**Kick-off: crop-spraying drone, 20 litres**

Spraying contractors and growers ask our dealers for a multirotor that treats fields too wet, steep or small for a tractor. Dealers receive it crated, carry out the repairs, and see every transport fault come back. We plan 20,000 a year.

**Work**
- Carries 20 litres (20 kg) of spray. Weighs 32 kg ready to fly, with battery and an empty tank.
- Electric, 52.2 V. Hovers at least 5 minutes with a full tank, keeping a fifth of the charge in reserve.
- Full thrust at least twice the take-off weight.
- Sprays up to 10 litres a minute over a swath of at least 6 m. Droplet size can be changed in flight.
- Reports the liquid left aboard. No more than 1 litre remains when it reports empty.
- Senses obstacles ahead and follows the ground.

**Size and handling**
- Turning rotors stay within a 3.3 m square. The filler is no higher than 1 m.
- Packed for transport, it fits a space of 1.0 x 1.4 x 1.2 m high.
- One person packs and unpacks it without tools. The pilot is told if anything that opens for packing is not locked.
- The battery is changed and the spray filter cleaned in the field, without tools.

**Ground and weather**
- Stands with a full tank on a 15° slope.
- Survives a full-tank landing at three times its weight, taken on any two neighbouring feet.
- Lives with pesticide, liquid fertiliser, dust and rain, and is hosed down daily.

Processes, suppliers and layout are open. Please show how each target is met, and say plainly where one is not.

## Design

**What the machine must carry**

The pieces add up to about 37 kg with the battery, plus 1.2 kg of wire. With 20 kg of spray, take-off is about 58 kg, or 570 N. Three cases size the structure:
- hover, 142 N a rotor
- full thrust, 314 N a rotor
- landing at three times the weight on two feet, 58 x 9.81 x 3 / 2 = 853 N a foot

**Lifting 58 kg inside 3.3 m**

1. *Four rotors of 1372 mm.* Six rotors filling the whole 3.3 m, with the same gaps, could be only 1.01 m each. That is 4.8 m² of disc against 5.9 m², and about 11 % more hover power. Four motors on a 2190 mm diagonal leave about 170 mm between rotors.

2. *Direct-drive outrunners, without gears.* At 1330 rpm a rotor gives 139 N for 7.9 N m; 142 N needs about 8.1 N m, and the motor is rated at 9. Full thrust at 2000 rpm needs 18 N m, which is all of its peak. The lower 6002 bearing takes the thrust against a shoulder in the base. The upper one floats on a wave spring.

3. *Folding blades in glass-filled nylon.* At 2000 rpm a blade of about 0.3 kg pulls roughly 3.5 kN on its M8 pivot. The eye's net section, (34 − 10.2) x 14 mm, sees about 11 MPa. The shank is 13.6 mm thick, too thick to mould in one shot without voids, so a skin is moulded round a core.

**Folding long arms past each other**

4. *Rear arms fold up, front arms down.* The hinges on one side are 480 mm apart, but each rotor sits 735 mm from its hinge, so arms folding in one plane would collide. Pins canted by 9° send the rear arms up and the front arms down, at 15° to the beams. Folded, the machine takes about 0.8 x 1.2 x 1.0 m.

5. *Two short pins instead of one through pin.* Wires and hose pass between them. Full thrust bends the hinge with 314 x 0.735 = 231 N m. The arm's own inertia relieves this, leaving about 2.9 kN on each pin. The pins stand 3 mm deep in bored seats, so their screws carry no shear.

6. *An over-centre lever locks each arm.* It draws the arm home against a polyurethane buffer. A sprung keeper holds the lever, and a Hall switch in the keeper reports the lock. Clips on the beams hold the folded arms.

**A stiff middle round a removable tank**

7. *Two box beams between two end castings.* One die serves both ends; only the drilling differs. The rear casting lies on the beams and the front one under them. Thrust bends each rear beam joint with 314 x 0.62 = 195 N m, and the inertia of what lies behind the joint leaves about 135. Over bolts 56 mm apart that is 2.4 kN, so a 5 mm plate under the loaded nut spans the beam's thin wall.

8. *A tank with a sump hanging between the beams.* A flat tank of 396 x 260 mm on top would leave 1 litre for every 10 mm below its outlet, the whole allowance. The sump narrows toward its outlet, and its sensor reports empty at about 0.7 litre. Two 50 kg load cells under the shoulders weigh the contents.

9. *Wide tubular landing loops.* The feet stand 506 mm apart. A rear leg's foot is 203 mm aside from its socket, so 853 N gives 173 N m and 234 MPa in the 28 x 1.4 mm tube, against 276 MPa yield.

**Droplets and chemicals**

10. *Spinning discs, not nozzles.* A nozzle ties droplet size to pressure; a disc sets it by speed. The discs hang under the rear rotors, whose downwash spreads the spray.

11. *Two magnetically coupled pumps.* No shaft passes through the wet wall, so there is no shaft seal to wear. An estimated 6 litres a minute at 2 bar is 20 W of hydraulic work; the motor gives 0.08 N m at 9000 rpm, or 75 W.

**Power, signals and hose**

12. A 14-cell, 13 Ah pack slides down two guides onto an eight-blade connector in the tail. Full thrust needs 289 A for the shaft power alone. With losses, the pack gives at most the motors' own current: at 48 rpm a volt, 18 N m takes 90.5 A, or 362 A for four, and spray and electronics add about 8. Six blades, at 100 A a pair, would carry only 300 A, and an overheated connector can end in fire or a fall; eight carry 400 A. The power board feeds the rear arms, and the front board through the beams. Each arm has two AWG10 leads and a signal cable inside its tube, and its speed controller hangs below in a finned case. Hoses of 10 mm run from the pumps through the flow meter and along the rear arms. Liners and bushes keep the feeds off the metal edges where they enter and leave the beams.

Bought, among others: motor stators and magnet rings, carbon tubes, bearings, pack, radars, cameras, load cells, valves, flow meter, pump and disc drives, and fasteners.

**Making 20,000 a year**

- *Die-cast A380* (end frames, hinges, latch levers, motor base and bell, blade clamps, controller case): drafted walls, with machining only at seats and holes.
- *Moulded PA6-GF30* (mounts, guards, clips, cradles, blades): thin ribbed walls, except in the two-shot blades, and partings that follow the openings.
- *Moulded PP-GF30, PP and PPS* (wet parts): threads on tee, filter cap and pumps are cut, so cores pull straight.
- *Moulded ASA* (covers, radomes): shells of about 2 mm. *Moulded PA6*: keepers and beam liners.
- *Blown HDPE* (tank): parted at its widest line, with fixing bosses spin-welded in.
- *6061 tube and box*: legs and skids bent soft, then aged and drilled; beams and crossbar sawn and drilled.
- *Stamped*: beam plates and latch links. *Turned stainless*: shafts and hinge pins.
- *Die-cut EPDM*: gaskets. *Reflowed FR4*: boards, varnished.

**Assembly and service**

1. Bolt up beams, end frames, hinge seats, load cells, cradles, guides and clips.
2. Push in the landing loops; add crossbar and rear radar.
3. Fit the boards and lay the beam wiring.
4. Build each arm complete, pin it, fit its latch and plug it in.
5. Add tail deck, nose and tail covers.
6. Build the tank with its pumps, lower it until the hooks snap, and connect plug and hoses.
7. Fit fan discs and propellers, then the battery.

A dealer can change an arm, or the tank with its pumps, as a unit.

**Check against the brief**

- Payload, 20 litres: met; the tank holds about 25 to the brim.
- Mass, 32 kg: **missed**, about 38 kg. Solid blades and cast joints are part of the price, yet the blades weigh only 8 x 0.3 = 2.4 kg, so carbon ones alone cannot save the 6 kg. Will you take 38 kg, or pay for carbon blades and lighter joints, with 32 kg in doubt until their saving is worked out?
- Hover, 5 minutes: 10.4 Ah at about 105 A gives 5.9; to be tested.
- Thrust, twice the weight: 1256 / 570 = 2.2 by calculation; to be tested, as it takes the motors' whole peak torque and up to 370 of the connector's 400 A.
- Spray, 10 litres a minute: estimated 12; to be tested. Swath: to be tested.
- Droplet size: adjustable, with a limit. Throwing 5 litres a minute off a 97 mm disc takes all of its motor's 0.08 N m at about 3900 rpm, so the full 12,000 rpm is for about 1.6 litres a minute a disc.
- Liquid reported: met, by the two load cells; their error in flight is to be tested. Remainder, 1 litre: about 0.7 with the tank level; to be tested with the nose down in flight. At 10° it comes to about 1 litre, the whole allowance: the angle flown when spraying must be worked out, and the sump narrowed if it is steeper.
- Obstacles and ground: radars and cameras fitted; to be tested.
- Rotor square, 3.3 m: met, 2.94 m. Filler, 1 m: met, 0.87 m over the cap.
- Packed size: met, about 0.8 x 1.2 x 1.0 m. Tool-free packing and lock report: met, with a hand lever and a Hall switch on each arm. Packing by one person: not shown; folding must be tried, and about 32 kg even without the battery is too much to lift alone. Does packing include lifting?
- Transport in the crate: to be tested. The clips let a folded arm go at about 40 N on its motor, which its stator and magnets alone reach at 3 g, so the crate must hold the motors.
- Battery without tools: met; it lifts out by its handle past one sprung latch. Filter without tools: **missed** with spray aboard, as the tank must be drained before the filter is opened: there is no shut-off. Opened full, it pours spray over the hands: a spring valve must go into the tee's inlet, held open by the strainer and shut as the strainer comes out. Its travel, and a passage wide enough not to starve the pumps, are still to be worked out. What stands in the tee and pumps will still run out.
- Slope, 15°: met; 253 mm of half track under a centre of mass below 650 mm gives 21°.
- Landing: to be drop-tested. By calculation the rear legs have only 18 % in hand before they yield, and the cast sockets are not worked out, which must be done before release. The liquid, with about 3 kg of tank and pumps, puts 23 x 3 / 2 = 35 kg on each load cell: too much for 30 kg cells, but within the rating of the 50 kg ones, which are coarser.
- Chemicals and wash-down: to be tested. The XT90 power plugs are unsealed and rely on the covers; if water gets to them, sealed plugs must take their place.

Other weak spots: the rotor feeds have no fuses and depend on the pack's protection. A shorted feed can end in fire or a fall: each feed must be fused at the power board, well above its share of about 90 A. Still to be worked out are a fuse that breaks the pack's short-circuit current at 58.8 V before the AWG10 leads burn, and its room in the tail. A fuse stops the fire, not the fall: with a rotor dead the machine comes down, so nobody may stand beneath it. Blade flutter needs a spin test.

**Spilt spray and overloaded feeds**

The model that follows has neither the filter's valve nor the feeds' fuses yet. Both hold up its release, as do the cast leg sockets until their strength is worked out; the weight waits for your answer.

design.py (build123d, millimetres) builds the pieces and their assembly, and ends with product, the parts list, where each made piece names the folder of its shop programs. Its other words: bodies: what moves as one, the first standing still; joins: how the copies of a body hold; joints: a tree, each at 0 in the pose drawn; stops: copies that meet at the end of a range; order: each copy with the way it comes from, and how far; show: about six seconds of the product at work; bends: pressed aside as the other moves; limbs: a latch, tab or flap that bends as part of its piece; carries: the load of its use; yearly: how many are made in a year; spec: the ratings, loads, sizes and flows of such a product; drives: what moves each axis; tools: tool points with their payload; balances: it walks, flies, swims or balances; harnesses: wires and cables with their ends, holds and runs, cut to length. Part 1 of 5:

FILE: design.py
"""Crop-spraying quadcopter: 20 litres, four folding arms, two spinning-disc atomizers. +y is the nose."""
import math
from contextlib import contextmanager
from functools import cache

from build123d import *


DRAFT = 1  # degrees, on mouldings
CAST_DRAFT = 1.5  # degrees, on die castings
SHUT_OFF = 3  # degrees, where the halves of a mould shut on each other
WALL = 2  # covers and shells
CORNER_R, RIB_R = 1.2, 0.8  # inside corners of mouldings: between walls, and at the roots of ribs and vanes
PITCH = {3: 0.5, 4: 0.7, 5: 0.8, 6: 1, 8: 1.25}  # ISO 261 coarse
CLEAR = {3: 3.4, 4: 4.5, 5: 5.5, 6: 6.6}  # ISO 273 medium
NUTS = {4: (7, 3.2, 5), 5: (8, 4.7, 6.2), 6: (10, 5.2, 7), 8: (13, 6.8, 9.2)}  # ISO 10511 as stocked: across flats, hexagon, height
PILOT = 2.8  # for 3.5 mm thread-forming screws

# Centre frame: one casting serves both ends; +y is away from the middle, z = 0 its underside
FRAME_H, FRAME_FLOOR, FRAME_SIDE = 78, 2.2, 5
FRAME_PAD, LEG_PAD = 6.5, 4  # the floor at the beams, whose joints carry 135 N m at full thrust, and at the legs
FRAME_X = 200  # the side face, at half height
FRAME_RIM_X = FRAME_X + FRAME_H / 2 * math.tan(math.radians(CAST_DRAFT))
FRAME_NEAR, FRAME_EAR = 199, 115
FRAME_PLAN = [(155, FRAME_NEAR), (155, FRAME_EAR), (FRAME_RIM_X, FRAME_EAR), (FRAME_RIM_X, 286), (160, 288), (105, 372)]
FRAME_ROOM = [(FRAME_RIM_X - FRAME_SIDE, 201.5), (FRAME_RIM_X - FRAME_SIDE, 283), (158.5, 285.5), (103.5, 369.5)]
FRAME_POSTS = [(112, 348), (102, 222)]  # for the cover standoffs
FLOOR_HOLE, FLOOR_HOLE_D = (132, 232), 32  # cable way
FLOOR_WINDOWS = [(-33, 33, 282, 362), (47, 118, 282, 326), (-118, -47, 282, 326)]  # under the covers
BOARD_W, BOARD_L, BOARD_T, BOARD_Y, BOARD_Z = 170, 140, 2, 279, 14
BOARD_HOLES = [(78, -63), (78, 63)]
BEAM_X, BEAM_W, BEAM_H, BEAM_WALL, BEAM_END, BEAM_TOP = 178, 30, 60, 1.5, 192, 623
BEAM_BOLT_X, BEAM_BOLTS_Y, BEAM_WASHER = 185, (127, 183), 1.2
PLATE_L, PLATE_T, PLATE_Y = 18, 5, {"rear": BEAM_BOLTS_Y[1], "front": BEAM_BOLTS_Y[0]}  # under the nut of each joint's bolt that pulls in flight
REAR_Z, FRONT_Z = BEAM_TOP, BEAM_TOP - BEAM_H - FRAME_PAD
CELL_BOLTS_Y, CELL_ENDS_Y, CELL_H, CELL_FREE, CELL_SEAT = (-25, -5), (-33, 103), 28, 1.5, 10  # a cantilever, bolted at its rear end
BEAM_HOLES_Y = [*BEAM_BOLTS_Y, *[-y for y in BEAM_BOLTS_Y], *CELL_BOLTS_Y]
GUIDE_Y, GUIDE_W, GUIDE_FOOT, GUIDE_BOLT = -136, 44, 467, 20
GUIDE_FLARE, RUNNER_X, RUNNER_PLAY = 9, 153, 0.25  # the track's mouth opens at 30 degrees over this height
CATCH_Y, CATCH_W, CATCH_T, CATCH_Z, CATCH_BITE, CATCH_ROOT, CATCH_FLEX = -95, 24, 3, 690, 4, 29, 4.5  # the battery latch
STOW_Y, JAW_W, JAW_T, JAW_MOUTH, JAW_FLEX, JAW_FOOT = {"rear": 12, "front": 52}, 30, 4.2, 44, 6, 4  # clips for the folded arms
CROSS_BOLTS_Y, SLEEVE_D = (GUIDE_Y, CATCH_Y, *STOW_Y.values()), 8  # sleeves go into the beam through one wall and stand on the other
WAY_D, WAY_Z, LINER_TONGUE = 25, FRAME_H / 2 - 3, (-10, 15)  # the feeds' way into the frames, and the level and length of their tie bar

# Folding hinge. The seat's x points out of the frame's side, its z along the pins
HINGE_Y, PIN_OUT, PIN_ASIDE = 240, 70, 20
SPREAD = 45  # the arm's angle from x
CANT = 9  # of the pins, about x: rear arms fold upward, front arms downward
SOCKET_TILT = math.degrees(math.atan(math.sin(math.radians(SPREAD)) * math.tan(math.radians(CANT))))
FOLD = 135
SEAT_BASE, CHEEK_IN, CHEEK_OUT = 7, 32, 37.3
SEAT_BOLTS = [(y, z) for y in (-20, 25) for z in (-23.5, 23.5)]
WINDOW_Y, WINDOW_D = 3, 36  # for wires and hose
CHEEK = [(-65, -42), (-36, -37), (10, -12.5), (17, 0), (10, 14.5), (-65, 38)]
STOP_WALL = [(-65, -36.5), (-36, -36), (-31.5, -31.5), (-65, -31)]
TONGUE_IN, TONGUE_OUT, PIN_SEAT = 22.8, 31.3, 30.6
PIN_D, PIN_L, PIN_BORE, PIN_FLANGE, PIN_FLANGE_T, BUSH_D = 16, 7.8, 8.1, 23, 1.5, 18  # each pin carries 2900 N at full thrust
PIN_SUNK, PIN_PLAY = 3, 0.02  # it stands in a bored seat of the tongue, which takes the shear
PIN_NUT_Z, PIN_NUT_D, PIN_NUT_L = 22.3, 11, 5  # its screw draws on a steel nut under the tongue
STOP_GAP, STOP_ANGLE = 0.5, 0.6  # the buffer holds a latched arm this far off its stop, which takes up the castings' scatter
LEDGE_T, LEDGE_LIP, LEDGE_END, GROOVE_L, BUFFER_D, BUFFER_L, LATCH_MAGNET = 7.4, 2.2, -56, 13, 12, 18, (5, 4)
ROOT_OUTLINE = [(40, -30), (STOP_GAP + 0.1, -30), (STOP_GAP, -24), (-13.5, 0), (-13.2, PIN_ASIDE), (-11, 28), (-4, 33), (40, 33)]
SOCKET_AT, SOCKET_L, SOCKET_D, ROOT_BOLT = 26, 46, 57, 30
LINK_AT, LINK_L, LINK_W, LINK_T, LINK_GAP = (0, -48), 43, 16, 2.5, 24.8
LATCH_PIN, LATCH_LUG, LATCH_OPEN, LEVER_THROW = 6, 24.4, 36, 70  # the full throw draws the arm in by 5 mm
LEVER_LIFT, OVER_CENTRE = 52, 0.3  # the nose is out of its groove; the arm gives so many degrees as the lever passes centre
LINK_SWING, LINK_OVER = {"rear": 46, "front": 45.5}, 0.9  # outward until the open lever meets the boot, and inward to the stop
LEVER_NOSE, LEVER_NOSE_R = (-12, -3), 5  # 14 degrees past centre
NOSE_SEAT = (LINK_AT[0] + LINK_L + LEVER_NOSE[0], LINK_AT[1] + LEVER_NOSE[1])
LEVER_TIP, TIP_IN, TIP_OUT, TIP_HALF = 100, 19.5, 15, 9  # where the keeper holds it
LEVER_BLADE = [(0.4, -13.5), (28, -13.5), (72, 18.5), (82, 18.5), (88, TIP_OUT), (112, TIP_OUT), (112, TIP_IN), (89, TIP_IN), (83, 23), (70, 23), (26.5, -9), (0.4, -9)]
LEVER_SIDE = [(11.5, -3), (11.5, 5.3), (19, 5.5), (19, 22), (11, 68), (TIP_HALF, 90), (TIP_HALF, 108), (6, 113)]
KEEPER_AT, KEEPER_ASIDE = ((LINK_L + LEVER_TIP - SOCKET_AT) * part(math.radians(SOCKET_TILT)) for part in (math.cos, math.sin))  # along the tube, and off its middle
KEEPER_W, KEEPER_D, KEEPER_T, KEEPER_BITE, KEEPER_ROOT, KEEPER_FLEX = 14, 54.2, 2.2, 2.5, 19.5, 17
SWITCH_D, SWITCH_L = 6, 7  # the lock sensor, which also pegs the keeper
SWITCH_TURN = math.degrees(math.atan2(KEEPER_ASIDE, -LINK_AT[1] - TIP_IN))

# Landing gear, right side
LEG_D, LEG_WALL, LEG_BEND, SKID_D, SKID_WALL, SKID_BEND, BAR_D, BAR_WALL = 28, 1.4, 60, 25, 1.2, 50, 20, 1
LEG_X, LEG_Y, LEG_SOCKET, FOOT_X, FOOT_Z = 178, 252, 40, 253, LEG_D / 2
REAR_LEG = [(LEG_X, -LEG_Y, REAR_Z), (LEG_X, -LEG_Y, 560), (FOOT_X, -540, FOOT_Z), (FOOT_X, -365, FOOT_Z)]
FRONT_LEG = [(LEG_X, LEG_Y, FRONT_Z), (LEG_X, LEG_Y, 505), (FOOT_X, 327, FOOT_Z), (FOOT_X, 205, FOOT_Z)]
SKID = [(FOOT_X, -405, FOOT_Z), (FOOT_X, -322, FOOT_Z), (235, -178, 166), (235, 42, 166), (FOOT_X, 180, FOOT_Z), (FOOT_X, 247, FOOT_Z)]
SKID_BOLTS_Y = (-385, 226)
BAR_Z, BAR_SHORT = 230, 16  # the crossbar ends this far from the leg's centre line
TEE_L, TEE_REACH, TEE_WALL, TEE_GAP, TEE_BOLTS, TEE_PIN = 72, 52, 3, 0.3, [(25, 20), (21, -20)], 42

# Arm end: the origin is where the rotor's axis meets the tube's, x points outward
TUBE_D, TUBE_WALL, TUBE_REACH, TUBE_PAST = 50, 1.5, 709, 30
TUBE_SLOT, SLOT_LIP = (-212, -140, 24), 1.4  # for the tray's hood, where the wires leave
CROSS_BOLT_X = -34
PEG_AT, PEG_D = (-110, 0), 8  # locates the controller on the tube
MOUNT_H, MOUNT_GAP, MOUNT_BACK, MOUNT_HALF = 34, 0.12, -42, 38  # the halves grip the tube and then close solid
MOTOR_BOLTS = [(x, y) for x in (-22, 22) for y in (-31.5, 31.5)]
MOUNT_SLEEVE, SLEEVE_HEAD = 8, 4  # metal sleeves take the motor bolts' preload past the nylon, and their heads keep the bolts short of the windings
# Guard rows: z, back, half width at the back, half width, nose
GUARD_ROWS = [(-69, -73, 30, 36, 40), (-58, -73.5, 36, 47, 59), (-34, -74, 39, 60, 81), (4, -74, 36, 63, 86), (29, -73, 24, 56, 65), (41, -53, 20, 52, 54)]
GUARD_TOP, GUARD_FOOT, GUARD_SCREW, GUARD_SEAT, GUARD_WALL = 40, -68, (11, -48), 45, 1.6
GUARD_BUMP, GUARD_BUMP_OUT = (-17, 36, -34, 8), 82
GUARD_COVE = 1.5  # the bowl's inside corners
LIGHT_Z, LIGHT_H, LIGHT_HALF, LIGHT_LENS = -16, 5, 38, 9
HOSE_X = 42  # where the hose drops from the guard
SHAFT_D, BEARING_D, BEARING_W, BEARINGS_Z = 15, 32, 9, (36, 67)  # 6002
BEARING_SEATS, JOURNAL = (BEARING_D - 0.02, BEARING_D + 0.02), SHAFT_D + 0.01  # N7 below, which takes the thrust, and G6 above, which floats; k6
WAVE_ROOM, WAVE_T, WAVE_BORE, WAVE_D = 1.5, 0.4, 27, 31.4  # a wave spring under the upper outer ring preloads both bearings
BEARING_FLOORS = (BEARINGS_Z[0] + BEARING_W, BEARINGS_Z[1] - WAVE_ROOM)
STATOR_D, STATOR_H, STATOR_BORE, STATOR_Z, STATOR_SLOTS = 100, 33, 62, 46, 36
BASE_D, BASE_TOP = 92, 76
BELL_D, BELL_FOOT, BELL_RIM, BELL_TOP, BELL_SPIGOT, HUB_D, HUB_TOP = 112, 45, 82, 86, 107, 36, 97
FAN_D, FAN_EDGE, FAN_T, FAN_VANES, FAN_BOLT_R, NUT_ROOM = 165, 92.5, 1.6, 18, 47, 17
CLAMP_L, CLAMP_W, CLAMP_T, CLAMP_BLOCK = 112, 34, 6, 26
CLAMP_BOLTS = [(x, y) for x in (-7.5, 7.5) for y in (-11, 11)]
ROTOR_D, BLADE_PIVOT, BLADE_EYE, BLADE_T, BLADE_WASHER, BLADE_HOLE, BLADE_SLEEVE = 1372, 38, 34, 14, 1, 8.2, 10
BLADE_Z = HUB_TOP + CLAMP_T + BLADE_WASHER + BLADE_T / 2
# Blade rows: distance from the pivot, leading edge, chord, thickness, pitch angle, droop
BLADE_ROWS = [(6, 15.5, 31, 13.6, 0, 0), (36, 19, 41, 12.8, 4, 0), (76, 26, 63, 10.6, 16, 0), (130, 35, 88, 9.2, 20, 0), (195, 37, 94, 8.6, 18, -1),
              (300, 33, 85, 7.8, 14, -3), (430, 26, 68, 6.4, 11, -6), (560, 18, 51, 4.3, 9, -10), (ROTOR_D / 2 - BLADE_PIVOT, 9, 37, 2.6, 8, -14)]
BLADE_TAIL, BLADE_SHANK = 1.1, (20, 130)  # the trailing edge's thickness; where the oval shank turns into the foil
# It is shot in two layers, a skin round a core of the same nylon, so that its walls cool without voids
CORE_T, CORE_SKIN, CORE_EDGE, CORE_GATE, CORE_SECTIONS, CORE_PIPS = 4.8, 2.1, 4, 2, 20, (8, 12, 15, 18)  # pips at these sections stand it in the second mould
BLADE_SWING = (-111, 115)  # lag and lead, until the shank meets the clamp
ROTOR_ANGLES = {"rear right": 140, "rear left": 39, "front right": 133, "front left": 82}
FRONT_ROLL = 5.5  # the front motors lean aft, about their arms
TRAY_X0, TRAY_X1, TRAY_HALF, TRAY_TOP, TRAY_RIM, TRAY_SKIRT = -220, -76, 38, -18, -52, -62
ESC_X, ESC_L, ESC_W, ESC_T, ESC_Z = -147, 130, 65, 1.6, -49.5  # the board
ESC_BOLTS, ESC_NOTCH = [(x, y) for x in (-185, -101) for y in (-32, 32)], 6.2
TRAY_SCREWS = [(-180, -38), (-120, -38)]  # in its sides; they end in the tray, and the bolts from above hold the case
ESC_HOLES = [(x, y) for x in (-60, 60) for y in (-27.5, 27.5)]
ESC_PACK_X, ESC_PHASE_X, ESC_ROW, TERMINAL_H = -10, 18.5, 14, 10  # screw terminals of the heavy leads
LID_SEAL, LID_GAP, LID_LAND, PAD_SQUEEZE = 1.5, 1.2, 4, 0.5  # the gasket, free and fitted, and its width; what the thermal pad gives
HOOD_TOP, HOOD_ROOF = 3, 26  # a hood of the tray stands up into the tube and keeps a leak out
# Grommets: the middle of the outer face, the way out, the seat's diameter, and the holes as (y, z, diameter)
GLANDS = {"pack": ((TUBE_SLOT[0] - 1, 0, -11), -1, 18, [(-3.6, 2.8, 5.4), (3.6, 2.8, 5.4), (-3, -3.6, 4.4), (3, -3.6, 3.5)]),
          "phase": ((TRAY_X1 - 0.2, 0, -39), 1, 18, [(-4.2, -2, 5.4), (0, 4, 5.4), (4.2, -2, 5.4)]),
          "tip": ((TRAY_X1 - 0.2, -20, -38), 1, 11, [(0, 0, 5.2)])}
LIGHT_LEAD = 3  # the front arms' lead is thinner
SKIRT_X, CASE_T, FIN_H, FIN_PITCH, FINS = -203, 2.2, 12.3, 7, 9

# Atomizer, in the arm end's coordinates
STALK_NECK, STALK_FOOT = 39, -272
NECK_SEAT, KEY_HALF = -64.5, 4  # top of the guard's floor round the neck; keys against turning
STALK = [(23, -60.5), (23, -64.8), (19.4, -65), (19.4, -68.05), (25, -68.25), (25, -71), (18, -92), (18, -100), (20, -102), (20, -110), (24, -117),
         (27, -180), (28, -250), (33, -258), (33, STALK_FOOT)]
STALK_BORE = [(16.9, -60.2), (16.9, -70.6), (22, -71.2, RIB_R), (15.5, -91.5), (15.5, -101), (17.5, -103, CORNER_R), (17.5, -110.7), (21.5, -117.7), (24.5, -180), (25.5, -250.7),
              (27.5, -256), (27.5, -262.7), (30.2, -262.9), (30.2, -266.1), (27.8, -266.3), (27.8, STALK_FOOT - 0.3)]
STALK_CHEEK = [(8, -122), (23, -122), (31, -150), (31, -250), (8, -250)]
STALK_SCREWS = [(-8, -135), (-12, -232)]
VALVE_TOP, VALVE_FOOT, VALVE_Z = -160, -210, -192
HOUSING_TOP, HOUSING_FLOOR, HOUSING_FOOT = -263, -301, -330
FEED_AT, FEED_ANGLE = (22, 0, -316), 25  # where the hose enters, above the horizontal
DISC_TOP, DISC_FOOT, DISC_D = -334, -347, 97
LOOP_D, LOOP_WALL, BARB_D = 15, 2.5, 10.4

# Tank; its mould parts at y = TANK_Y. Facets are (normal, point)
TANK_Y, TANK_WALL, TANK_R, TANK_BACK, TANK_SEAT = 75, 2, 12, 10, 665
TANK_UPPER = [((0, -1, 0), (0, -70, 0)), ((0, 1, 0), (0, 190, 0)), ((1, -0.02, 0), (198, TANK_Y, 0)), ((1, -1, 0), (174, -70, 0)), ((1, 0.55, 0), (198, TANK_Y + 3, 0)),
              ((0, -0.02, 1), (0, TANK_Y, 826)), ((0, 0.02, 1), (0, TANK_Y, 826)), ((0, -1, 1.2), (0, -70, 795)), ((1, -0.04, 1.2), (198, TANK_Y, 793)),
              ((0, 1, 1.2), (0, 190, 793)), ((0, -0.02, -1), (0, TANK_Y, TANK_SEAT)), ((0, 0.02, -1), (0, TANK_Y, TANK_SEAT))]
TANK_LOWER = [((0, -1, 0), (0, TANK_BACK, 0)), ((0, 1, 0), (0, 160, 0)), ((1, -0.02, 0), (141, TANK_Y, 0)), ((1, 0.1, 0), (141, TANK_Y, 0)), ((0, 0, 1), (0, 0, 720)),
              ((0, 1, -1), (0, TANK_Y + 5, 304)), ((0.5, -0.02, -1), (141, TANK_Y, 356)), ((0, -0.02, -1), (0, TANK_Y, 304))]
TANK_RECESS = [(56, -72), (44, -60)]  # finger room at the battery
TANK_STEP = [(145, 2), (115, -3)]  # in the upper rear bevel: half width, depth
TANK_CREASE = ((73, 452), 12, 45)  # stiffens the sump's rear wall: middle, lean, half length
NECK_AT, NECK_TILT, NECK_D, NECK_H, NECK_PITCH = (-106, TANK_Y, 826), 7, 124, 28, 6
NECK_THREAD_Z, NECK_THREAD_H, NECK_FLANK, NECK_TURN, NECK_RUN_OUT = 15.5, 1.6, 1.25, 540, 30  # blown; the flank rises this much a mm of depth
CAP_D, CAP_H, CAP_SEAL, CAP_LIP, GASKET_D, GASKET_BORE = 140, 25, 2, 108, 127, 107.6
CAP_BORE, CAP_LUGS, LUG_L = 128.6, range(30, NECK_TURN, 80), 26  # straight lugs, whose ends fade into the bore
CONE_AT, CONE_D, CONE_H, CONE_TAPER = (165, TANK_Y), 27, 10, 15  # a cone under each shoulder locates the tank
CRADLE_ENDS, CRADLE_STEP, CRADLE_H, CRADLE_SCREW = (-130, 60), -62, TANK_SEAT - BEAM_TOP - CELL_H, 21
TANK_LUG, HOOK_X, HOOK_W, HOOK_T, HOOK_BITE, HOOK_FLEX = (205, 712), 205.5, 21, 3, 6.2, 8  # a hook of each cradle snaps over a lug on the tank
CELL_TAPS = [(0, TANK_Y - CRADLE_SCREW), (0, TANK_Y + CRADLE_SCREW)]
PUMP_Y, PUMP_Z = -24, 337
SUMP_HOLE, GROMMET_BORE = 32, 24.5  # the tee squeezes the grommet by 15 %
STRAP_X, STRAP_Z = 118, 402
STRAP_SLIT, STRAP_LUG, STRAP_BOLT = 5.2, 5.5, -34  # the slit passes the motor's lead, and a screw draws it shut
METER_Z, METER_EAR, METER_PORT = 530, 36, 13
CONTROLLER_AT, CONTROLLER_EAR = (-88, 566), 42
SENSOR_AT, SENSOR_EYE = (-40, 385), PUMP_Z + 14  # it reports empty with 0.7 litre left, just above the outlet
CLEAT_AT, CLEAT_BORE = (-116, 455), (-14, 11)  # holds the payload lead
INSERT_D, INSERT_L, INSERT_R = 12, 7, 4  # spin-welded into blown pockets

# Pump: z runs outward along its axis from the tee's middle, x is up
UNION_D, TEE_END, UNION_SEAL, TEE_BARREL, TEE_BACK, STRAINER_SEAL = 34, 38, 2, 42, 39, 3
UNION_BORE, UNION_SEAL_D = 25, 31  # the seal passes the collar's thread, whose crests centre it
SEAL_SQUEEZE = 0.5  # what the flat seals give
MAGNET_D, MAGNET_T = 36, 4.5
UNION_PITCH, UNION_L = 2, 12  # right hand on the tee, left hand on the pump, so that the collar draws them together; cut, not moulded
PUMP_D, PUMP_FRONT, PUMP_OUTLET, PUMP_JOINT, PUMP_MOTOR, PUMP_BACK, PUMP_END = 54, 66, 73, 86, 88, 140, 161
PUMP_EAR_R, BARRIER_D, COVER_SCREWS = 31, PUMP_D + 0.2, [(0, -18), (0, 18)]
BUSH_FRONT, BUSH_PROUD, END_PLAY, VANE_GAP = 75, 0.5, 0.3, 0.4  # pressure pushes the impeller toward the inlet, until its bush runs on the thrust ring
THRUST_BORE, THRUST_D, THRUST_T, THRUST_SUNK = 5, 8, 2, 1.5  # the ceramic ring, moulded into its post
THRUST_SEAT = BUSH_FRONT - END_PLAY - THRUST_T
EYE_D, EYE_POST, EYE_RIBS, EYE_RIB_H = 20, 11, 3, 5  # the post stands on ribs in the inlet's eye

# Covers, in the product's coordinates. Facets are (normal, point)
COVER_R, TAIL_STANDOFF, NOSE_STANDOFFS = 14, 50, (60, 30)
TAIL_TOP, TAIL_FOOT = REAR_Z + FRAME_H + TAIL_STANDOFF + WALL + 0.1, REAR_Z - TAIL_STANDOFF - WALL - 0.1
TAIL_BACK, TAIL_FRONT, COVER_NOTCH, COVER_SKIRT, TAIL_DRAIN = -400, -207, 291, 277, (92, 580)
TAIL_SIDE = ((1, -0.38, 0), (163, -343, 668))  # its point is the boot's middle
TAIL = [((0, -1, 0), (0, TAIL_BACK, 0)), ((0.7, -1, 0), (116, TAIL_BACK, 0)), TAIL_SIDE, ((1, -0.02, 0), (198, -240, 0)),
        ((0, -0.02, 1), (0, -FRAME_POSTS[0][1], TAIL_TOP)), ((0, -0.02, -1), (0, -FRAME_POSTS[0][1], TAIL_FOOT)), ((0, -1, 1.1), (0, TAIL_BACK, 724)),
        ((1, -0.55, 0.9), (152, -372, 722)), ((1, -0.38, -0.7), (163, -343, 610)), ((0, 1, 0), (0, -150, 0))]
SCOOP_FLOOR, SCOOP_HALF, SCOOP_FLARE, SCOOP_R = 738, 56, 30, 55
NOSE_SEAM, NOSE_TIP, NOSE_BACK = FRONT_Z + FRAME_H + 8, 470, 195
NOSE_TOP, NOSE_FOOT = FRONT_Z + FRAME_H + NOSE_STANDOFFS[0] + WALL, FRONT_Z - NOSE_STANDOFFS[1] - WALL
NOSE_PLAN = [(196, NOSE_BACK), (196, 290), (126, 430), (74, NOSE_TIP)]
NOSE_LEAN = 12
BOOT_L, BOOT_W, BOOT_H, BOOT_SCREWS, VENT_D = 62, 50, 23, [(-4, -16), (-4, 16)], 20
RTK_AT, RTK_D, RTK_H = (168, -260), 44, 30
AERIAL_AT, AERIAL_L = (120, 303), 128
LAMP_X, LAMP_Z, STEREO_Y, STEREO_BOLT, GIMBAL_Y, GIMBAL_BOLT, GIMBAL_DROP = 45, 595, 418, 40, 365, 16, 48

# Radars: z along the drum from the mounting face
RADAR_D, RADAR_L, RADAR_FLANGE, RADAR_BASE_D, RADAR_BASE_L, RADAR_SPIGOT, RADAR_BOLT_R = 126, 158, 6, 84, 42, 122, 51
FRONT_RADAR_Y, REAR_RADAR_X, RADAR_DROP = 350, -80, 81
HANGER_T, HANGER_COLLAR = 4, 20

# Battery: drawn low, behind the tail cover
BATTERY_HALF, BATTERY_L, BATTERY_Z, BATTERY_H = 144, 120, 548, 170
SOCKET_Y, SOCKET_TOP, BLADES_X, BLADE_SLOT = -222, 704, (-27.5, -20.5, -13.5, -6.5, 6.5, 13.5, 20.5, 27.5), (2.2, 14.4)
HOOD_HALF, HOOD_BACK, PILOTS_X, SOCKET_SCREW, DECK_Z = 45, SOCKET_Y - 13, (-35, 35), 56, REAR_Z + FRAME_H
DECK_SCREWS = [(side * x, SOCKET_Y) for x in (SOCKET_SCREW, FRAME_POSTS[1][0]) for side in (1, -1)]
PAYLOAD_PLUG = (-166, 524)
BRACKET_T, BRACKET_HEAD = 3, 1.5  # a headed sleeve takes the load cell's bolt preload past the socket's nylon bracket

# Electrics. Sockets are name: (reference, x, y) on their board
PACK_VOLTS, HOVER_AMPS = 52.2, 25  # a rotor's draw with the tank full
BUS, ARM_NETS, LOCK_NETS = ("VACC", "GND", "CANH", "CANL"), ("GND", "FCANH", "FCANL"), ("VLOCK", "GND", "LOCK")
LINK_NETS, RADAR_NETS, LAMP_NETS = (*ARM_NETS, "PWM_RR", "PWM_RL", *BUS[1:]), ("VRADAR", *BUS[1:]), ("VLAMP", "LAMPS")
TIP_NETS = ("VTIP", "LIGHT", "VTIP", "VALVE", "VAUX", "GND", "SPIN")
PAYLOAD_NETS = ("VPUMP", "GND", *BUS)
REAR_SOCKETS = {"left feed": ("J2", 71, -32), "right feed": ("J3", -71, -32), "left power": ("J4", 71, -4), "right power": ("J5", -71, -4),
                "left arm": ("J6", 72, 18), "right arm": ("J7", -72, 18), "left cell": ("J8", 44, -28), "right cell": ("J9", -44, -28),
                "radar": ("J10", 44, -12), "link": ("J11", -44, -12), "payload": ("J12", 42, 6), "left aerial": ("J13", 46, 32), "right aerial": ("J14", -46, 32)}
FRONT_SOCKETS = {"right feed": ("J2", 71, -32), "left feed": ("J3", -71, -32), "right power": ("J4", 71, -4), "left power": ("J5", -71, -4),
                 "right arm": ("J6", 76, 18), "left arm": ("J7", -76, 18), "right lamp": ("J8", 76, 46), "left lamp": ("J9", -76, 46),
                 "radar": ("J10", 0, -56), "link": ("J11", 42, -22), "stereo": ("J12", 22, 63), "camera": ("J13", -22, 63)}
ESC_SOCKETS = {"GND": "J1", "VBAT": "J2", "U": "J3", "V": "J4", "W": "J5", "bus": "J6", "lock": "J7", "tip": "J8"}
CLIP_POST, CLIP_Z, CLIP_BORE, CLIP_T, CLIP_REACH = (157, 266), 33, 11.2, 1.2, 12  # in the frames
CONTROLLER_PORTS = {"flow meter": (30, -1), "payload plug": (-8, -1), "level sensor": (14, -1), "left pump": (-27, -1), "right pump": (24, 1)}  # x, below or above
HOSE_D = 10
# Free lengths, run by run, of each harness whose name ends so
LENGTHS = {"feed": [120, 540], "load cell": [375], "bus link": [815], "payload socket": [125, 315], "rear radar": [180, 125, 125, 305], "front radar": [165],
           "rear right arm": [57, 120, 595, 115, 115, 105], "rear left arm": [57, 120, 615, 115, 115, 105], "arm": [57, 115, 610, 115, 115, 105],
           "lock sensor": [465], "phases": [145, 78, 75, 78], "atomizer": [90, 150, 110, 80, 170], "light": [240],
           "satellite aerial": [185], "right radio aerial": [330], "left radio aerial": [265], "lamp": [200], "stereo": [230], "camera": [230],
           "payload plug": [140, 98], "flow meter": [46], "level sensor": [115], "right pump": [180, 155, 105], "left pump": [150], "pump hose": [117], "arm hose": [1380]}

CUT, KEEP = Mode.SUBTRACT, Mode.INTERSECT
X, Y, Z = Vector(1, 0, 0), Vector(0, 1, 0), Vector(0, 0, 1)
SIDES = (1, -1)
ALONG_Y = Plane((0, 0, 0), x_dir=Z, z_dir=Y)  # sketches in (z, x)


# ---------------------------------------------------------------- features
def slope(degrees):
    return math.tan(math.radians(degrees))


def both(points):
    """The points and their mirror images across x = 0."""
    return [(side * p[0], *p[1:]) for p in points for side in SIDES]


def whole(half):
    """A closed outline from its right half."""
    return [*half, *[(-x, y) for x, y in reversed(half)]]


def ring(radius, count, start=0):
    turns = [math.radians(start + 360 * k / count) for k in range(count)]
    return [(radius * math.cos(t), radius * math.sin(t)) for t in turns]


def prism(outline, z0, z1, draft=0, r=0, mode=Mode.ADD, on=Plane.XY, turns=(0,)):
    """An outline with corners of radius r, extruded from z0 to z1 and narrowing by the draft; turns make a pattern about z."""
    clockwise = sum(a[0] * b[1] - a[1] * b[0] for a, b in zip(outline, [*outline[1:], outline[0]])) < 0
    with BuildSketch() as sketch:
        Polygon(*(outline[::-1] if clockwise else outline), align=None)
        if r:
            fillet(sketch.vertices(), r)
    solid = extrude(sketch.face(), abs(z1 - z0), dir=Z, taper=draft, mode=Mode.PRIVATE)
    solid = solid if z1 > z0 else solid.mirror(Plane.XY)
    add([on.location * Pos(0, 0, z0) * Rot(0, 0, turn) * solid for turn in turns], mode=mode)


def oblong(x0, x1, y0, y1):
    return [(x0, y0), (x1, y0), (x1, y1), (x0, y1)]


def block(x0, x1, y0, y1, z0, z1, draft=0, r=0, mode=Mode.ADD, on=Plane.XY):
    prism(oblong(x0, x1, y0, y1), z0, z1, draft, r, mode, on)


def pocket(outline, z0, z1, r, floor_r=CORNER_R, mode=CUT):
    """A moulded pocket from its mouth at z0 to its floor at z1, with draft and rounded corners."""
    with BuildPart(mode=Mode.PRIVATE) as room:
        prism(outline, z0, z1, DRAFT, r)
        fillet(room.faces().sort_by(Axis.Z)[-1 if z1 > z0 else 0].edges(), floor_r)
    add(room.part, mode=mode)


def posts(spots, d, z0, z1, draft=0, mode=Mode.ADD, on=Plane.XY):
    """Round bosses or holes, d across at z0 and narrowing by the draft."""
    high, foot = abs(z1 - z0), Plane((0, 0, z0), x_dir=X, z_dir=(0, 0, z1 - z0))
    solid = Solid.make_cone(d / 2, d / 2 - high * slope(draft), high, foot) if draft else Solid.make_cylinder(d / 2, high, foot)
    add([on.location * Pos(x, y) * solid for x, y in spots], mode=mode)


def disc(d, z0, z1, draft=0, mode=Mode.ADD, on=Plane.XY):
    posts([(0, 0)], d, z0, z1, draft, mode, on)


def turned(profile, mode=Mode.ADD, on=Plane.XY, arc=360):
    """A profile of (radius, z) revolved about z. A third number rounds that corner."""
    with BuildSketch(Plane.XZ) as sketch:
        Polygon(*[corner[:2] for corner in profile], align=None)
        for r, z, rounding in (corner for corner in profile if len(corner) > 2):
            fillet(sketch.vertices().sort_by_distance((r, z, 0))[0], rounding)
    add(on.location * revolve(sketch.sketch, Axis.Z, arc, mode=Mode.PRIVATE), mode=mode)


def spokes(count, r0, r1, wide, z0, z1, draft=0, start=0, mode=Mode.ADD, r=0):
    outline = [(r0, -wide / 2), (r1, -wide / 2), (r1, wide / 2), (r0, wide / 2)]
    prism(outline, z0, z1, draft, r, mode, turns=[start + 360 * k / count for k in range(count)])


def faceted(facets, radius, inset=0):
    """A convex body, symmetric in x, bounded by facets (normal, point), with all edges rounded. inset gives the room inside a wall."""
    core = Solid.make_box(3000, 3000, 3000, Plane((-1500, -1500, -1500)))
    for normal, point in facets:
        for side in SIDES if normal[0] else (1,):
            way = Vector(side * normal[0], *normal[1:]).normalized()
            core = core.split(Plane(Vector(side * point[0], *point[1:]) - way * radius, z_dir=way), Keep.BOTTOM)
    return core.solid().offset_3d([], radius - inset)


def pipe(points, d, wall, bend):
    with BuildPart() as tube:
        with BuildLine() as path:
            FilletPolyline(*points, radius=bend)
        with BuildSketch(Plane(points[0], z_dir=Vector(points[1]) - Vector(points[0]))):
            Circle(d / 2)
            Circle(d / 2 - wall, mode=CUT)
        sweep(path=path.wire())
    return tube.part


def roots(body):
    """The edges along which the last feature meets the body, in order."""
    return body.edges(Select.NEW).sort_by(lambda edge: [round(v, 2) for v in edge.center()])


def upright(edges):
    """Those of the edges that run along z, but for draft."""
    return [e for e in edges if abs((e @ 1 - e @ 0).Z) > 0.95 * e.length]


def hole(at, along, d, depth, **more):
    """A machined hole, as the drill jig takes it."""
    return {"at": tuple(Vector(at)), "along": tuple(Vector(along)), "d": d, "depth": depth, **more}


def tapped(at, along, size, depth, blind=False):
    reach = depth if blind else round(depth + 2 * PITCH[size], 1)
    return hole(at, along, round(size - PITCH[size], 1), round(reach + 3 * PITCH[size], 1), tap=size, tap_depth=reach)


def flipped(holes, axis):
    """The holes of a mirrored piece."""
    return [h | {key: tuple(-v if k == axis else v for k, v in enumerate(h[key])) for key in ("at", "along")} for h in holes]


def drill(holes):
    tools = [(h.get("ream", h["d"]), h["depth"], h) for h in holes] + [(h["tap"], h["tap_depth"], h) for h in holes if "tap" in h]
    add([Solid.make_cylinder(d / 2, depth, Plane(h["at"], z_dir=h["along"])) for d, depth, h in tools], mode=CUT)


def machined(blank, holes):
    with BuildPart() as piece:
        add(blank)
        drill(holes)
    return piece.part


def mirrored(piece, plane):
    with BuildPart() as other:
        add(piece)
        mirror(about=plane, mode=Mode.REPLACE)
    return other.part


def point(place, x=0, y=0, z=0):
    return (place * Pos(x, y, z)).position


def heading(place, way):
    return point(place, *way) - point(place)


# ---------------------------------------------------------------- centre frame and hinges
ARM_IN_SEAT = Rot(0, 0, -SPREAD) * Pos(0, -PIN_ASIDE, 0)  # x along the spread arm, y toward the pins
SOCKET_IN_ARM = Pos(SOCKET_AT, 0, 0) * Rot(0, -SOCKET_TILT, 0)


def seat_on_frame(side, rise):
    """A hinge seat on the casting's right (1) or left side; rise is 1 where the arm folds upward."""
    out = Vector(side, 0, -slope(CAST_DRAFT)).normalized()
    inward = (-Y + out.cross(Y) * side * rise * slope(CANT)).normalized()
    return Plane(Vector(side * FRAME_X, HINGE_Y, FRAME_H / 2) + out * PIN_OUT, x_dir=out, z_dir=out.cross(inward)).location


@cache
def frame_body():
    with BuildPart() as body:
        prism(whole(FRAME_PLAN), FRAME_H, 0, CAST_DRAFT, 5)
    return body.part


@cache
def frame_cutaways():
    """The room above the sloping ears and the low end wall. The die's parting follows it."""
    with BuildPart() as room:
        prism([(0, FRAME_PAD), (FRAME_EAR + 2.5, FRAME_PAD), (FRAME_EAR + 4, 15.2), (FRAME_NEAR - 7, FRAME_H + 1), (0, FRAME_H + 1)], -250, 250, on=Plane.YZ)
        prism(whole([(75, FRAME_H / 2), (92, FRAME_H + 1)]), -360, -420, on=Plane.XZ)  # the end wall is low under the covers
    return room.part


@cache
def frame_casting():
    with BuildPart() as frame:
        add(frame_body())
        prism(whole(FRAME_ROOM), FRAME_H, FRAME_FLOOR, CAST_DRAFT, 4, CUT)
        for side in SIDES:  # the channels that take the beams
            block(side * 157.5, side * 198, FRAME_EAR - 15, BEAM_END + 3, FRAME_H, FRAME_PAD, CAST_DRAFT, 3, CUT)
            block(side * 155, side * 200, FRAME_NEAR, 286, 1, LEG_PAD, 10)
        add(frame_cutaways(), mode=CUT)
        block(-171, 171, 254, 257, 2, 8.5, 2)  # floor ribs
        for x in (-40, 40):
            block(x - 1.5, x + 1.5, 202.5, 368.5, 2, 8, 2)
        posts([(x, BOARD_Y + y) for x, y in both(BOARD_HOLES)], 8, 2, BOARD_Z, 2)
        posts(both(FRAME_POSTS[1:]), 10, 1, FRAME_H, 0.7)
        for x, y in both(FRAME_POSTS[:1]):  # tied to the wall
            block(-4.9, 4.9, -5, 14, 1, FRAME_H, 0.7, 4.5, on=Plane(Pos(x, y) * Rot(0, 0, math.copysign(57, -x))))
        posts(both([CLIP_POST]), 10, 2, CLIP_Z, CAST_DRAFT)
        add(frame_body(), mode=KEEP)
        posts(both([FLOOR_HOLE]), FLOOR_HOLE_D + 0.2, FRAME_FLOOR + 1, -1, 2, CUT)
        for window in FLOOR_WINDOWS:
            block(*window, FRAME_FLOOR + 1, -1, 3, 8, CUT)
        posts(both([(LEG_X, LEG_Y)]), LEG_D + 9, 0, -LEG_SOCKET, 1)
        posts(both([(LEG_X, LEG_Y)]), LEG_D - 0.4, -LEG_SOCKET, 0, 1, CUT)
    return frame.part


def frame_bores():
    return [hole((x, y, -LEG_SOCKET), Z, LEG_D + 0.2, LEG_SOCKET) for x, y in both([(LEG_X, LEG_Y)])]


def frame_holes(rise):
    holes = [hole((x, y, 0), Z, CLEAR[5], FRAME_PAD + 1) for x, y in both([(BEAM_BOLT_X, y) for y in BEAM_BOLTS_Y])]
    holes += [tapped((x, BOARD_Y + y, BOARD_Z), -Z, 3, 8, True) for x, y in both(BOARD_HOLES)]
    holes += [tapped((x, y, FRAME_H), -Z, 4, 10, True) for x, y in both(FRAME_POSTS)]
    holes += [tapped((x, y, CLIP_Z), -Z, 4, 10, True) for x, y in both([CLIP_POST])]
    holes += [tapped((x, y, 0), Z, 4, 10, True) for x, y in both(FRAME_POSTS[:1])]
    for side in SIDES:
        seat = seat_on_frame(side, rise)
        holes += [hole(point(seat, 1 - PIN_OUT, y, z), heading(seat, -X), CLEAR[6], FRAME_SIDE + 2) for y, z in SEAT_BOLTS]
        holes += [hole(point(seat, 1 - PIN_OUT, WINDOW_Y), heading(seat, -X), WINDOW_D, FRAME_SIDE + 2),
                  hole((side * BEAM_X, BEAM_END - 1, WAY_Z), Y, WAY_D, 14),
                  hole((side * LEG_X, LEG_Y + 20, -LEG_SOCKET / 2), -Y, CLEAR[5], 40)]
    return holes


@cache
def make_rear_frame():
    return machined(frame_casting(), frame_bores() + frame_holes(1))


@cache
def make_front_frame():
    return machined(frame_casting(), frame_bores() + frame_holes(-1))


def beam_holes():
    ways = [((BEAM_BOLT_X - BEAM_X, y, BEAM_H / 2), -Z, BEAM_H) for y in BEAM_HOLES_Y]
    ways += [((BEAM_W / 2, y, side * GUIDE_BOLT), -X, BEAM_W) for y in CROSS_BOLTS_Y for side in SIDES]
    return [hole(at, way, CLEAR[5], across) for at, way, across in ways] + [hole(at, way, SLEEVE_D + 0.1, BEAM_WALL + 1) for at, way, _ in ways]


@cache
def make_side_beam():
    with BuildPart() as beam:
        with BuildSketch(Plane.XZ):
            RectangleRounded(BEAM_W, BEAM_H, BEAM_WALL + 0.5)
            RectangleRounded(BEAM_W - 2 * BEAM_WALL, BEAM_H - 2 * BEAM_WALL, 0.5, mode=CUT)
        extrude(amount=BEAM_END, both=True)
        drill(beam_holes())
    return beam.part


@cache
def make_beam_plate():
    """Carries a bolt's pull across the beam's thin wall to both webs. The bolt is on z, and x points outward."""
    with BuildPart() as plate:
        with BuildSketch(), Locations((BEAM_X - BEAM_BOLT_X, 0)):
            RectangleRounded(BEAM_W, PLATE_L, PLATE_T / 2)
        extrude(amount=PLATE_T)
        disc(CLEAR[5], 0, PLATE_T, mode=CUT)
    return plate.part


@cache
def make_beam_liner():
    """Covers the beam's sawn end, and the feed is tied to its tongue. z = 0 lies on the end."""
    x, y, (level, reach) = BEAM_W / 2 - BEAM_WALL, BEAM_H / 2 - BEAM_WALL, LINER_TONGUE
    with BuildPart() as liner:
        block(-x - 1.3, x + 1.3, -y - 1.3, y + 1.3, 0, 2, 2, 2)
        block(0.05 - x, x - 0.05, 0.05 - y, y - 0.05, 0, -4.5, DRAFT, 1)
        block(1.3 - x, x - 1.3, 1.3 - y, y - 1.3, 2, -4.5, DRAFT, 2, CUT)
        fillet(liner.faces().sort_by(Axis.Z)[-1].inner_wires()[0].edges(), 1.2)
        block(1 - x, x - 1, level - 2.5, level, -4.5, 2, DRAFT)
        block(-7, 7, level - 2.5, level, -4.5, reach, DRAFT, 0.6)
    return liner.part


@cache
def catch_moulding():
    """x = 0 lies on the beam's inner face, y is up from the beam's middle."""
    hook, barb = CATCH_Z + 0.3 - (BEAM_TOP - BEAM_H / 2), CATCH_T + 1 + CATCH_BITE
    with BuildPart() as catch:
        prism([(0, -CATCH_ROOT), (CATCH_T, -CATCH_ROOT), (CATCH_T, hook), (barb, hook), (barb, hook + 2), (CATCH_T, hook + 14), (CATCH_T, hook + 28), (-3, hook + 44), (-6, hook + 42.5),
               (0, hook + 27.5)], 0, CATCH_W / 2, 0.6, 0.8)
        prism([(2, hook + 2.5), (barb - 2.5, hook + 2.5), (2, hook + 11)], CATCH_W / 2, 1, DRAFT, mode=CUT)
        mirror(about=Plane.XY)
    return catch.part


def catch_holes():
    return [hole((CATCH_T, side * GUIDE_BOLT, 0), -X, CLEAR[5], CATCH_T) for side in SIDES]


@cache
def make_battery_latch():
    return machined(catch_moulding(), catch_holes())


JAW_END = math.degrees(math.asin(JAW_MOUTH / TUBE_D))
JAW_ROOT = (-25, 10)
CLIP_STEMS = {"rear": [(2, -12), (26, -12), (35, 10), (35, 55), (61, 119), (73.5, 119), (73.5, 137), (50, 137), (17, 62), (17, 12), (2, 12)],
              "front": [(2, -12), (18, -12), (56, -56), (71, -56), (71, -38), (64, -38), (24, 12), (2, 12)]}  # the rear one passes inside the folded front blades


@cache
def arm_clip_moulding(end):
    """x = 0 lies on the beam's outer face, z is along the folded tube. The jaws let go at about 40 N on the motor."""
    seat, r, half = Plane(Pos(JAWS_AT[end])), TUBE_D / 2, JAW_W / 2
    x, y = r * math.cos(math.radians(JAW_END)), JAW_MOUTH / 2
    with BuildPart() as hollow:
        with BuildSketch(Plane.XY.offset(half - 5)) as mouth:
            Polygon(*CLIP_STEMS[end], align=None)
            offset(amount=-2.6, kind=Kind.INTERSECTION)
            fillet(mouth.vertices(), 1.6)
        extrude(amount=6.2 - half, taper=DRAFT)
        fillet(hollow.faces().sort_by(Axis.Z)[0].edges(), CORNER_R)
    with BuildPart() as clip:
        prism(CLIP_STEMS[end], 0, half - 5, DRAFT, 1)
        add(hollow.part, mode=CUT)
        block(0, JAW_FOOT, -26, 26, 0, half - 3, 0.6, 1)
        fillet(upright(roots(clip)), JAW_FOOT / 2)
        disc(TUBE_D + 2 * JAW_T, 0, half, 0.6, on=seat)
        for side in SIDES:
            prism([(x - 2, side * y), (x + 9, side * (y + 3)), (x + 7.5, side * (y + 7.5)), (x - 2, side * (y + 5))], 0, half, 0.6, 1, on=seat)
        disc(TUBE_D + JAW_W * slope(0.6), half, 0, 0.6, CUT, seat)
        prism([(0, -y), (x + 1, -y), (x + 21, -y - 12), (x + 21, y + 12), (x + 1, y), (0, y)], half, 0, 0.6, 2, CUT, seat)
        mirror(about=Plane.XY)
    return clip.part


def arm_clip_holes(end):
    """A pair for each side of the machine."""
    up = heading(STOWS[f"{end} right"].inverse(), Z) * GUIDE_BOLT
    return [hole((0, a * up.Y, b * up.Z), X, CLEAR[5], JAW_FOOT) for a in SIDES for b in SIDES]


@cache
def make_rear_arm_clip():
    return machined(arm_clip_moulding("rear"), arm_clip_holes("rear"))


@cache
def make_front_arm_clip():
    return machined(arm_clip_moulding("front"), arm_clip_holes("front"))

@cache
def make_battery_guide():
    """z = 0 lies on the beam's inner face, y is up from the beam's middle."""
    middle = BEAM_TOP - BEAM_H / 2
    foot, top, ledge, half = GUIDE_FOOT - middle, BEAM_H / 2 - 1, BATTERY_Z - middle, GUIDE_W / 2
    neck, flare, rail = top - GUIDE_FLARE, GUIDE_FLARE * slope(30), BEAM_X - BEAM_W / 2 - RUNNER_X - RUNNER_PLAY
    with BuildPart() as rails:
        for x in (-12, 12):
            block(x - 1.2, x + 1.2, ledge + 3, top - 1.2, 2, rail, DRAFT)
        split(bisect_by=Plane((0, neck - 1, rail), z_dir=(0, -slope(30), -1)))
    with BuildPart() as guide:
        prism(whole([(half, foot), (half, neck), (half + flare, top)]), 0, 16, DRAFT, 1)
        pocket(whole([(half - 3, ledge), (half - 3, neck), (half - 3 + 2 * flare, top + GUIDE_FLARE)]), 17, 3, 1.6)  # the battery's track
        add(rails.part)
        fillet(roots(guide), RIB_R)
        for side in SIDES:
            pocket(oblong(side, side * (half - 3), foot + 3, ledge - 3.5), 17, 3, 2)
        with BuildPart():  # reaches under the beam
            block(-half, half, foot, 0, 0, -12, DRAFT, 1)
            pocket(oblong(-GUIDE_W, GUIDE_W, -BEAM_H / 2 - 1.2, BEAM_H / 2), -13, 0, 2)
        for x0, x1 in ((3 - half, -8), (-5.5, 5.5), (8, half - 3)):
            pocket(oblong(x0, x1, foot + 3, -BEAM_H / 2 - 4), -13, 0, 2)
        posts([(0, side * GUIDE_BOLT) for side in SIDES], CLEAR[5], 0, 3, mode=CUT)
    return guide.part


@cache
def seat_casting():
    lug = point(ARM_IN_SEAT, *LINK_AT)
    with BuildPart() as ears:  # for the latch
        posts([(lug.X, lug.Y)], LINK_W - 2, -20, 20)
        prism([(-PIN_OUT, lug.Y - 7.6), (lug.X, lug.Y - 7), (lug.X + 5, lug.Y), (lug.X + 5, lug.Y + 13), (-PIN_OUT, lug.Y + 13)], -20, 20)
        block(-70, 0, -LATCH_LUG / 2 - 0.2, LATCH_LUG / 2 + 0.2, -PIN_OUT, 0, 0.8, mode=KEEP, on=Plane.YZ)
        block(-70, 0, -7.6, 7.6, -35, 3 - PIN_OUT, 1, mode=CUT, on=Plane.YZ)
    with BuildPart() as seat:
        prism(CHEEK, -CHEEK_OUT - 3, CHEEK_OUT + 3)
        fillet([e for e in seat.edges().filter_by(Axis.Z) if e.center().X > 0], 12)
        block(-60, 60, -CHEEK_OUT - 1, CHEEK_OUT + 1, -PIN_OUT, 20, 0.6, mode=KEEP, on=Plane.YZ)
        block(-60, 60, -CHEEK_IN - 0.4, CHEEK_IN + 0.4, 20, -PIN_OUT, 0.6, mode=CUT, on=Plane.YZ)
        block(-44, 40, -CHEEK_OUT - 1.5, CHEEK_OUT + 1.5, -PIN_OUT, SEAT_BASE - PIN_OUT, 2, 2, on=Plane.YZ)
        prism(STOP_WALL, -CHEEK_IN - 1, CHEEK_IN + 1)
        add(ears.part)
        posts([(WINDOW_Y, 0)], WINDOW_D + 1, SEAT_BASE - PIN_OUT, -PIN_OUT, 4, CUT, Plane.YZ)
    return seat.part


def seat_faces():
    return [hole((0, 0, side * (CHEEK_OUT + 1)), Z * -side, PIN_FLANGE + 1, 1) for side in SIDES]


def seat_holes():
    return [hole((0, 0, CHEEK_OUT), -Z, BUSH_D - 0.25, 2 * CHEEK_OUT, ream=BUSH_D),
            hole(point(ARM_IN_SEAT, *LINK_AT, LATCH_LUG / 2), -Z, 5.8, LATCH_LUG, ream=LATCH_PIN + 0.05),
            *[hole((-PIN_OUT, y, z), X, CLEAR[6], SEAT_BASE) for y, z in SEAT_BOLTS]]


@cache
def make_hinge_seat():
    return machined(seat_casting(), seat_faces() + seat_holes())


ROOT_HEAD = SOCKET_IN_ARM.inverse()  # the root is drawn along its socket
ROOT_ACROSS = Plane(ROOT_HEAD * ALONG_Y.location)
BUFFER_SEAT = Plane((SOCKET_AT - LEDGE_T - (LINK_AT[1] + 26) * slope(1), LINK_AT[1], 0), x_dir=Z, z_dir=(-1, -slope(1), 0)).location  # behind the ledge
ROOT_UP = heading(ROOT_HEAD * ARM_IN_SEAT.inverse(), (Z + Y * slope(CANT)).normalized())


@cache
def root_core():
    with BuildPart() as core:
        disc(TUBE_D - 0.4, SOCKET_L, 0, 1, on=Plane.YZ)
        disc(TUBE_D - 12, 0, -9, 2, on=Plane.YZ)
    return core.part


@cache
def root_pocket():
    with BuildPart() as pocket:
        block(-TONGUE_IN, TONGUE_IN, -30, SOCKET_AT - 4, 60, -25, 0.6, 3, on=ROOT_ACROSS)
        block(-TONGUE_IN - 2, TONGUE_IN + 2, 9, SOCKET_AT - 4.5, 60, -25, 0.6, 5, on=ROOT_ACROSS)
    return pocket.part


@cache
def root_casting():
    with BuildPart() as root:
        for end in (35, -31):
            block(-TONGUE_OUT, TONGUE_OUT, -15, SOCKET_AT + 1, 0, end, 0.7, on=ROOT_ACROSS)
        prism(ROOT_OUTLINE, -40, 40, mode=KEEP, on=Plane(ROOT_HEAD))
        disc(SOCKET_D, -3, SOCKET_L, on=Plane.YZ)
        block(-LATCH_LUG / 2, LATCH_LUG / 2, SOCKET_AT - LEDGE_T, SOCKET_AT + LEDGE_LIP, -26, LEDGE_END, 1, 1, on=ROOT_ACROSS)  # the ledge for the latch
        wide = LINK_GAP / 2 + LINK_T + 1
        block(-wide, wide, SOCKET_AT - LEDGE_T + 1, SOCKET_AT - 1, -26, LINK_AT[1] + LINK_W / 2 + (SOCKET_AT - 1) * slope(LINK_OVER), 1, 1, on=ROOT_ACROSS)  # the links stop on this
        add([root_pocket(), root_core()], mode=CUT)
    return root.part


def root_bore():
    return [hole((SOCKET_L, 0, 0), -X, TUBE_D + 0.2, SOCKET_L)]


def root_faces():
    """Spot faces, and in them the pins' seats."""
    return [hole(point(ROOT_HEAD, 0, PIN_ASIDE, side * (PIN_SEAT + 2)), heading(ROOT_HEAD, Z * -side), d, depth)
            for d, depth in ((PIN_D + 2, 2), (PIN_D, PIN_SUNK + 2)) for side in SIDES]


def root_holes():
    return [*[hole(point(ROOT_HEAD, 0, PIN_ASIDE, side * (PIN_SEAT - PIN_SUNK)), heading(ROOT_HEAD, Z * -side), PIN_NUT_D - 0.2, 7, ream=PIN_NUT_D) for side in SIDES],
            tapped(point(ROOT_HEAD * BUFFER_SEAT), heading(ROOT_HEAD * BUFFER_SEAT, -Z), 4, LEDGE_T),
            hole(X * ROOT_BOLT + ROOT_UP * SOCKET_D / 2, -ROOT_UP, CLEAR[5], SOCKET_D)]


@cache
def make_right_arm_root():
    with BuildPart() as root:
        add(root_casting())
        with BuildSketch(Plane(ROOT_HEAD * Pos(NOSE_SEAT[0], NOSE_SEAT[1] + GROOVE_L / 2))):  # the groove for the lever's nose
            SlotCenterToCenter(GROOVE_L, 2 * LEVER_NOSE_R, rotation=90)
        extrude(amount=20, both=True, mode=CUT)
        drill(root_bore() + root_faces() + root_holes())
    return root.part


@cache
def make_left_arm_root():
    return mirrored(make_right_arm_root(), Plane.XY)


@cache
def make_latch_link():
    with BuildPart() as link:
        with BuildSketch():
            with Locations((LINK_L / 2, 0)):
                SlotCenterToCenter(LINK_L, LINK_W)
            with Locations((0, 0), (LINK_L, 0)):
                Circle(LATCH_PIN / 2 + 0.05, mode=CUT)
        extrude(amount=LINK_T)
    return link.part


@cache
def lever_casting():
    with BuildPart() as lever:
        prism(LEVER_BLADE, 0, 20, CAST_DRAFT, 1)
        prism(whole(LEVER_SIDE), -30, 30, mode=KEEP, on=ALONG_Y)
        disc(LINK_W - 2, 0, LATCH_LUG / 2, 1)
        posts([LEVER_NOSE], 2 * LEVER_NOSE_R, 0, LATCH_LUG / 2, 1)
        prism([(-12, -6), (-2, -5), (1.5, -11), (6, -11), (3, 3), (-12, 0)], 0, LATCH_LUG / 2 - 0.5, 1)
        prism([(2, -10), (27, -11), (58, 12), (2, 5)], 0, 2, 3)  # web
        posts([(0, 0), LEVER_NOSE], 5, LATCH_LUG / 2, 0, 2.5, CUT)
        mirror(about=Plane.XY)
    return lever.part


def lever_holes():
    return [hole((0, 0, LATCH_LUG / 2), -Z, 5.8, LATCH_LUG, ream=LATCH_PIN + 0.05), hole((LEVER_TIP, TIP_IN, 0), -Y, LATCH_MAGNET[0] + 0.1, TIP_IN - TIP_OUT)]


@cache
def make_latch_lever():
    return machined(lever_casting(), lever_holes())


SWITCH = Rot(0, 0, SWITCH_TURN) * Plane.YZ.offset(KEEPER_D / 2).location


@cache
def keeper_moulding():
    """A band on the tube, z along it. Its hook snaps over the shut lever, and a thumb pushes it aside."""
    r, over, edge = KEEPER_D / 2, 0.2 - LINK_AT[1] - TIP_OUT, KEEPER_ASIDE + TIP_HALF
    with BuildPart() as keeper:
        disc(KEEPER_D, 0, KEEPER_W / 2, DRAFT)
        prism([(4, r - 3), (13, r - 4.5), (13.5, r - 0.4 - KEEPER_T), (over, r - 0.4 - KEEPER_T), (over, edge - KEEPER_BITE), (over + 1.2, edge - KEEPER_BITE),
               (over + 12, r + 1), (over + 11, r + 2.6), (over + 6, r - 0.4), (4, r - 0.4)], 0, KEEPER_W / 2, DRAFT, 0.4)
        beside = KEEPER_ASIDE - TIP_HALF - 1.2
        prism([(r - 1, beside - 3), (over + 3, beside - 3), (over + 3, beside - 1.5), (over, beside), (r - 1, beside)], 0, KEEPER_W / 2, DRAFT)  # guides the lever in
        disc(TUBE_D + 0.35, KEEPER_W / 2, 0, DRAFT, CUT)
        mirror(about=Plane.XY)
    return keeper.part


def keeper_holes():
    return [hole(point(SWITCH), heading(SWITCH, -Z), SWITCH_D, 3)]


@cache
def make_lever_keeper():
    return machined(keeper_moulding(), keeper_holes())


@cache
def make_lock_sensor():
    with BuildPart() as sensor:
        disc(SWITCH_D + 2, 0, 1.2)
        disc(SWITCH_D - 0.1, -SWITCH_L, 0)
    return sensor.part


@cache
def make_hinge_pin():
    """A flanged sleeve that an M8 screw clamps in its seat."""
    with BuildPart() as pin:
        r = (PIN_D - PIN_PLAY) / 2
        turned([(PIN_BORE / 2, -PIN_SUNK), (r - 0.3, -PIN_SUNK), (r, 0.3 - PIN_SUNK), (r, PIN_L), (PIN_FLANGE / 2, PIN_L), (PIN_FLANGE / 2, PIN_L + PIN_FLANGE_T),
                (PIN_BORE / 2, PIN_L + PIN_FLANGE_T)])
    return pin.part


@cache
def make_latch_buffer():
    """At its free length: the links' fixed pin squeezes it by 2 mm, and its 450 N keep the lever past centre."""
    with BuildPart() as buffer:
        disc(BUFFER_D, 0, BUFFER_L)
        disc(4, -6, 0)
    return buffer.part


@cache
def make_latch_magnet():
    with BuildPart() as magnet:
        Cylinder(LATCH_MAGNET[0] / 2, LATCH_MAGNET[1])
    return magnet.part


# ---------------------------------------------------------------- landing gear
LEG_UP = (Vector(REAR_LEG[1]) - Vector(REAR_LEG[2])).normalized()
SKID_OUT = Vector(SKID[2][2] - FOOT_Z, 0, FOOT_X - SKID[2][0]).normalized()  # square to the skid's plane
TEE_AT = Vector(REAR_LEG[2]) + LEG_UP * ((BAR_Z - FOOT_Z) / LEG_UP.Z)
TEE_LEG = Plane((0, 0, 0), x_dir=Z, z_dir=(-LEG_UP.X, math.sqrt(1 - LEG_UP.X ** 2), 0))  # the leg, seen from a tee


def foot_hole(y):
    return hole(Vector(FOOT_X, y, FOOT_Z) + SKID_OUT * LEG_D / 2, -SKID_OUT, CLEAR[4], LEG_D)


def leg_holes(path):
    top = Vector(path[0]) + (0, LEG_D / 2, -LEG_SOCKET / 2)
    return [hole(top, -Y, CLEAR[5], LEG_D), foot_hole(SKID_BOLTS_Y[path is FRONT_LEG])]


@cache
def make_right_rear_leg():
    return machined(pipe(REAR_LEG, LEG_D, LEG_WALL, LEG_BEND), leg_holes(REAR_LEG))


@cache
def make_left_rear_leg():
    return mirrored(make_right_rear_leg(), Plane.YZ)


@cache
def make_right_front_leg():
    return machined(pipe(FRONT_LEG, LEG_D, LEG_WALL, LEG_BEND), leg_holes(FRONT_LEG))


@cache
def make_left_front_leg():
    return mirrored(make_right_front_leg(), Plane.YZ)


@cache
def make_skid():
    return machined(pipe(SKID, SKID_D, SKID_WALL, SKID_BEND), [foot_hole(y) for y in SKID_BOLTS_Y])


def crossbar_holes():
    return [hole((side * (TEE_AT.X - TEE_PIN), 0, BAR_D / 2), -Z, CLEAR[4], BAR_D) for side in SIDES]
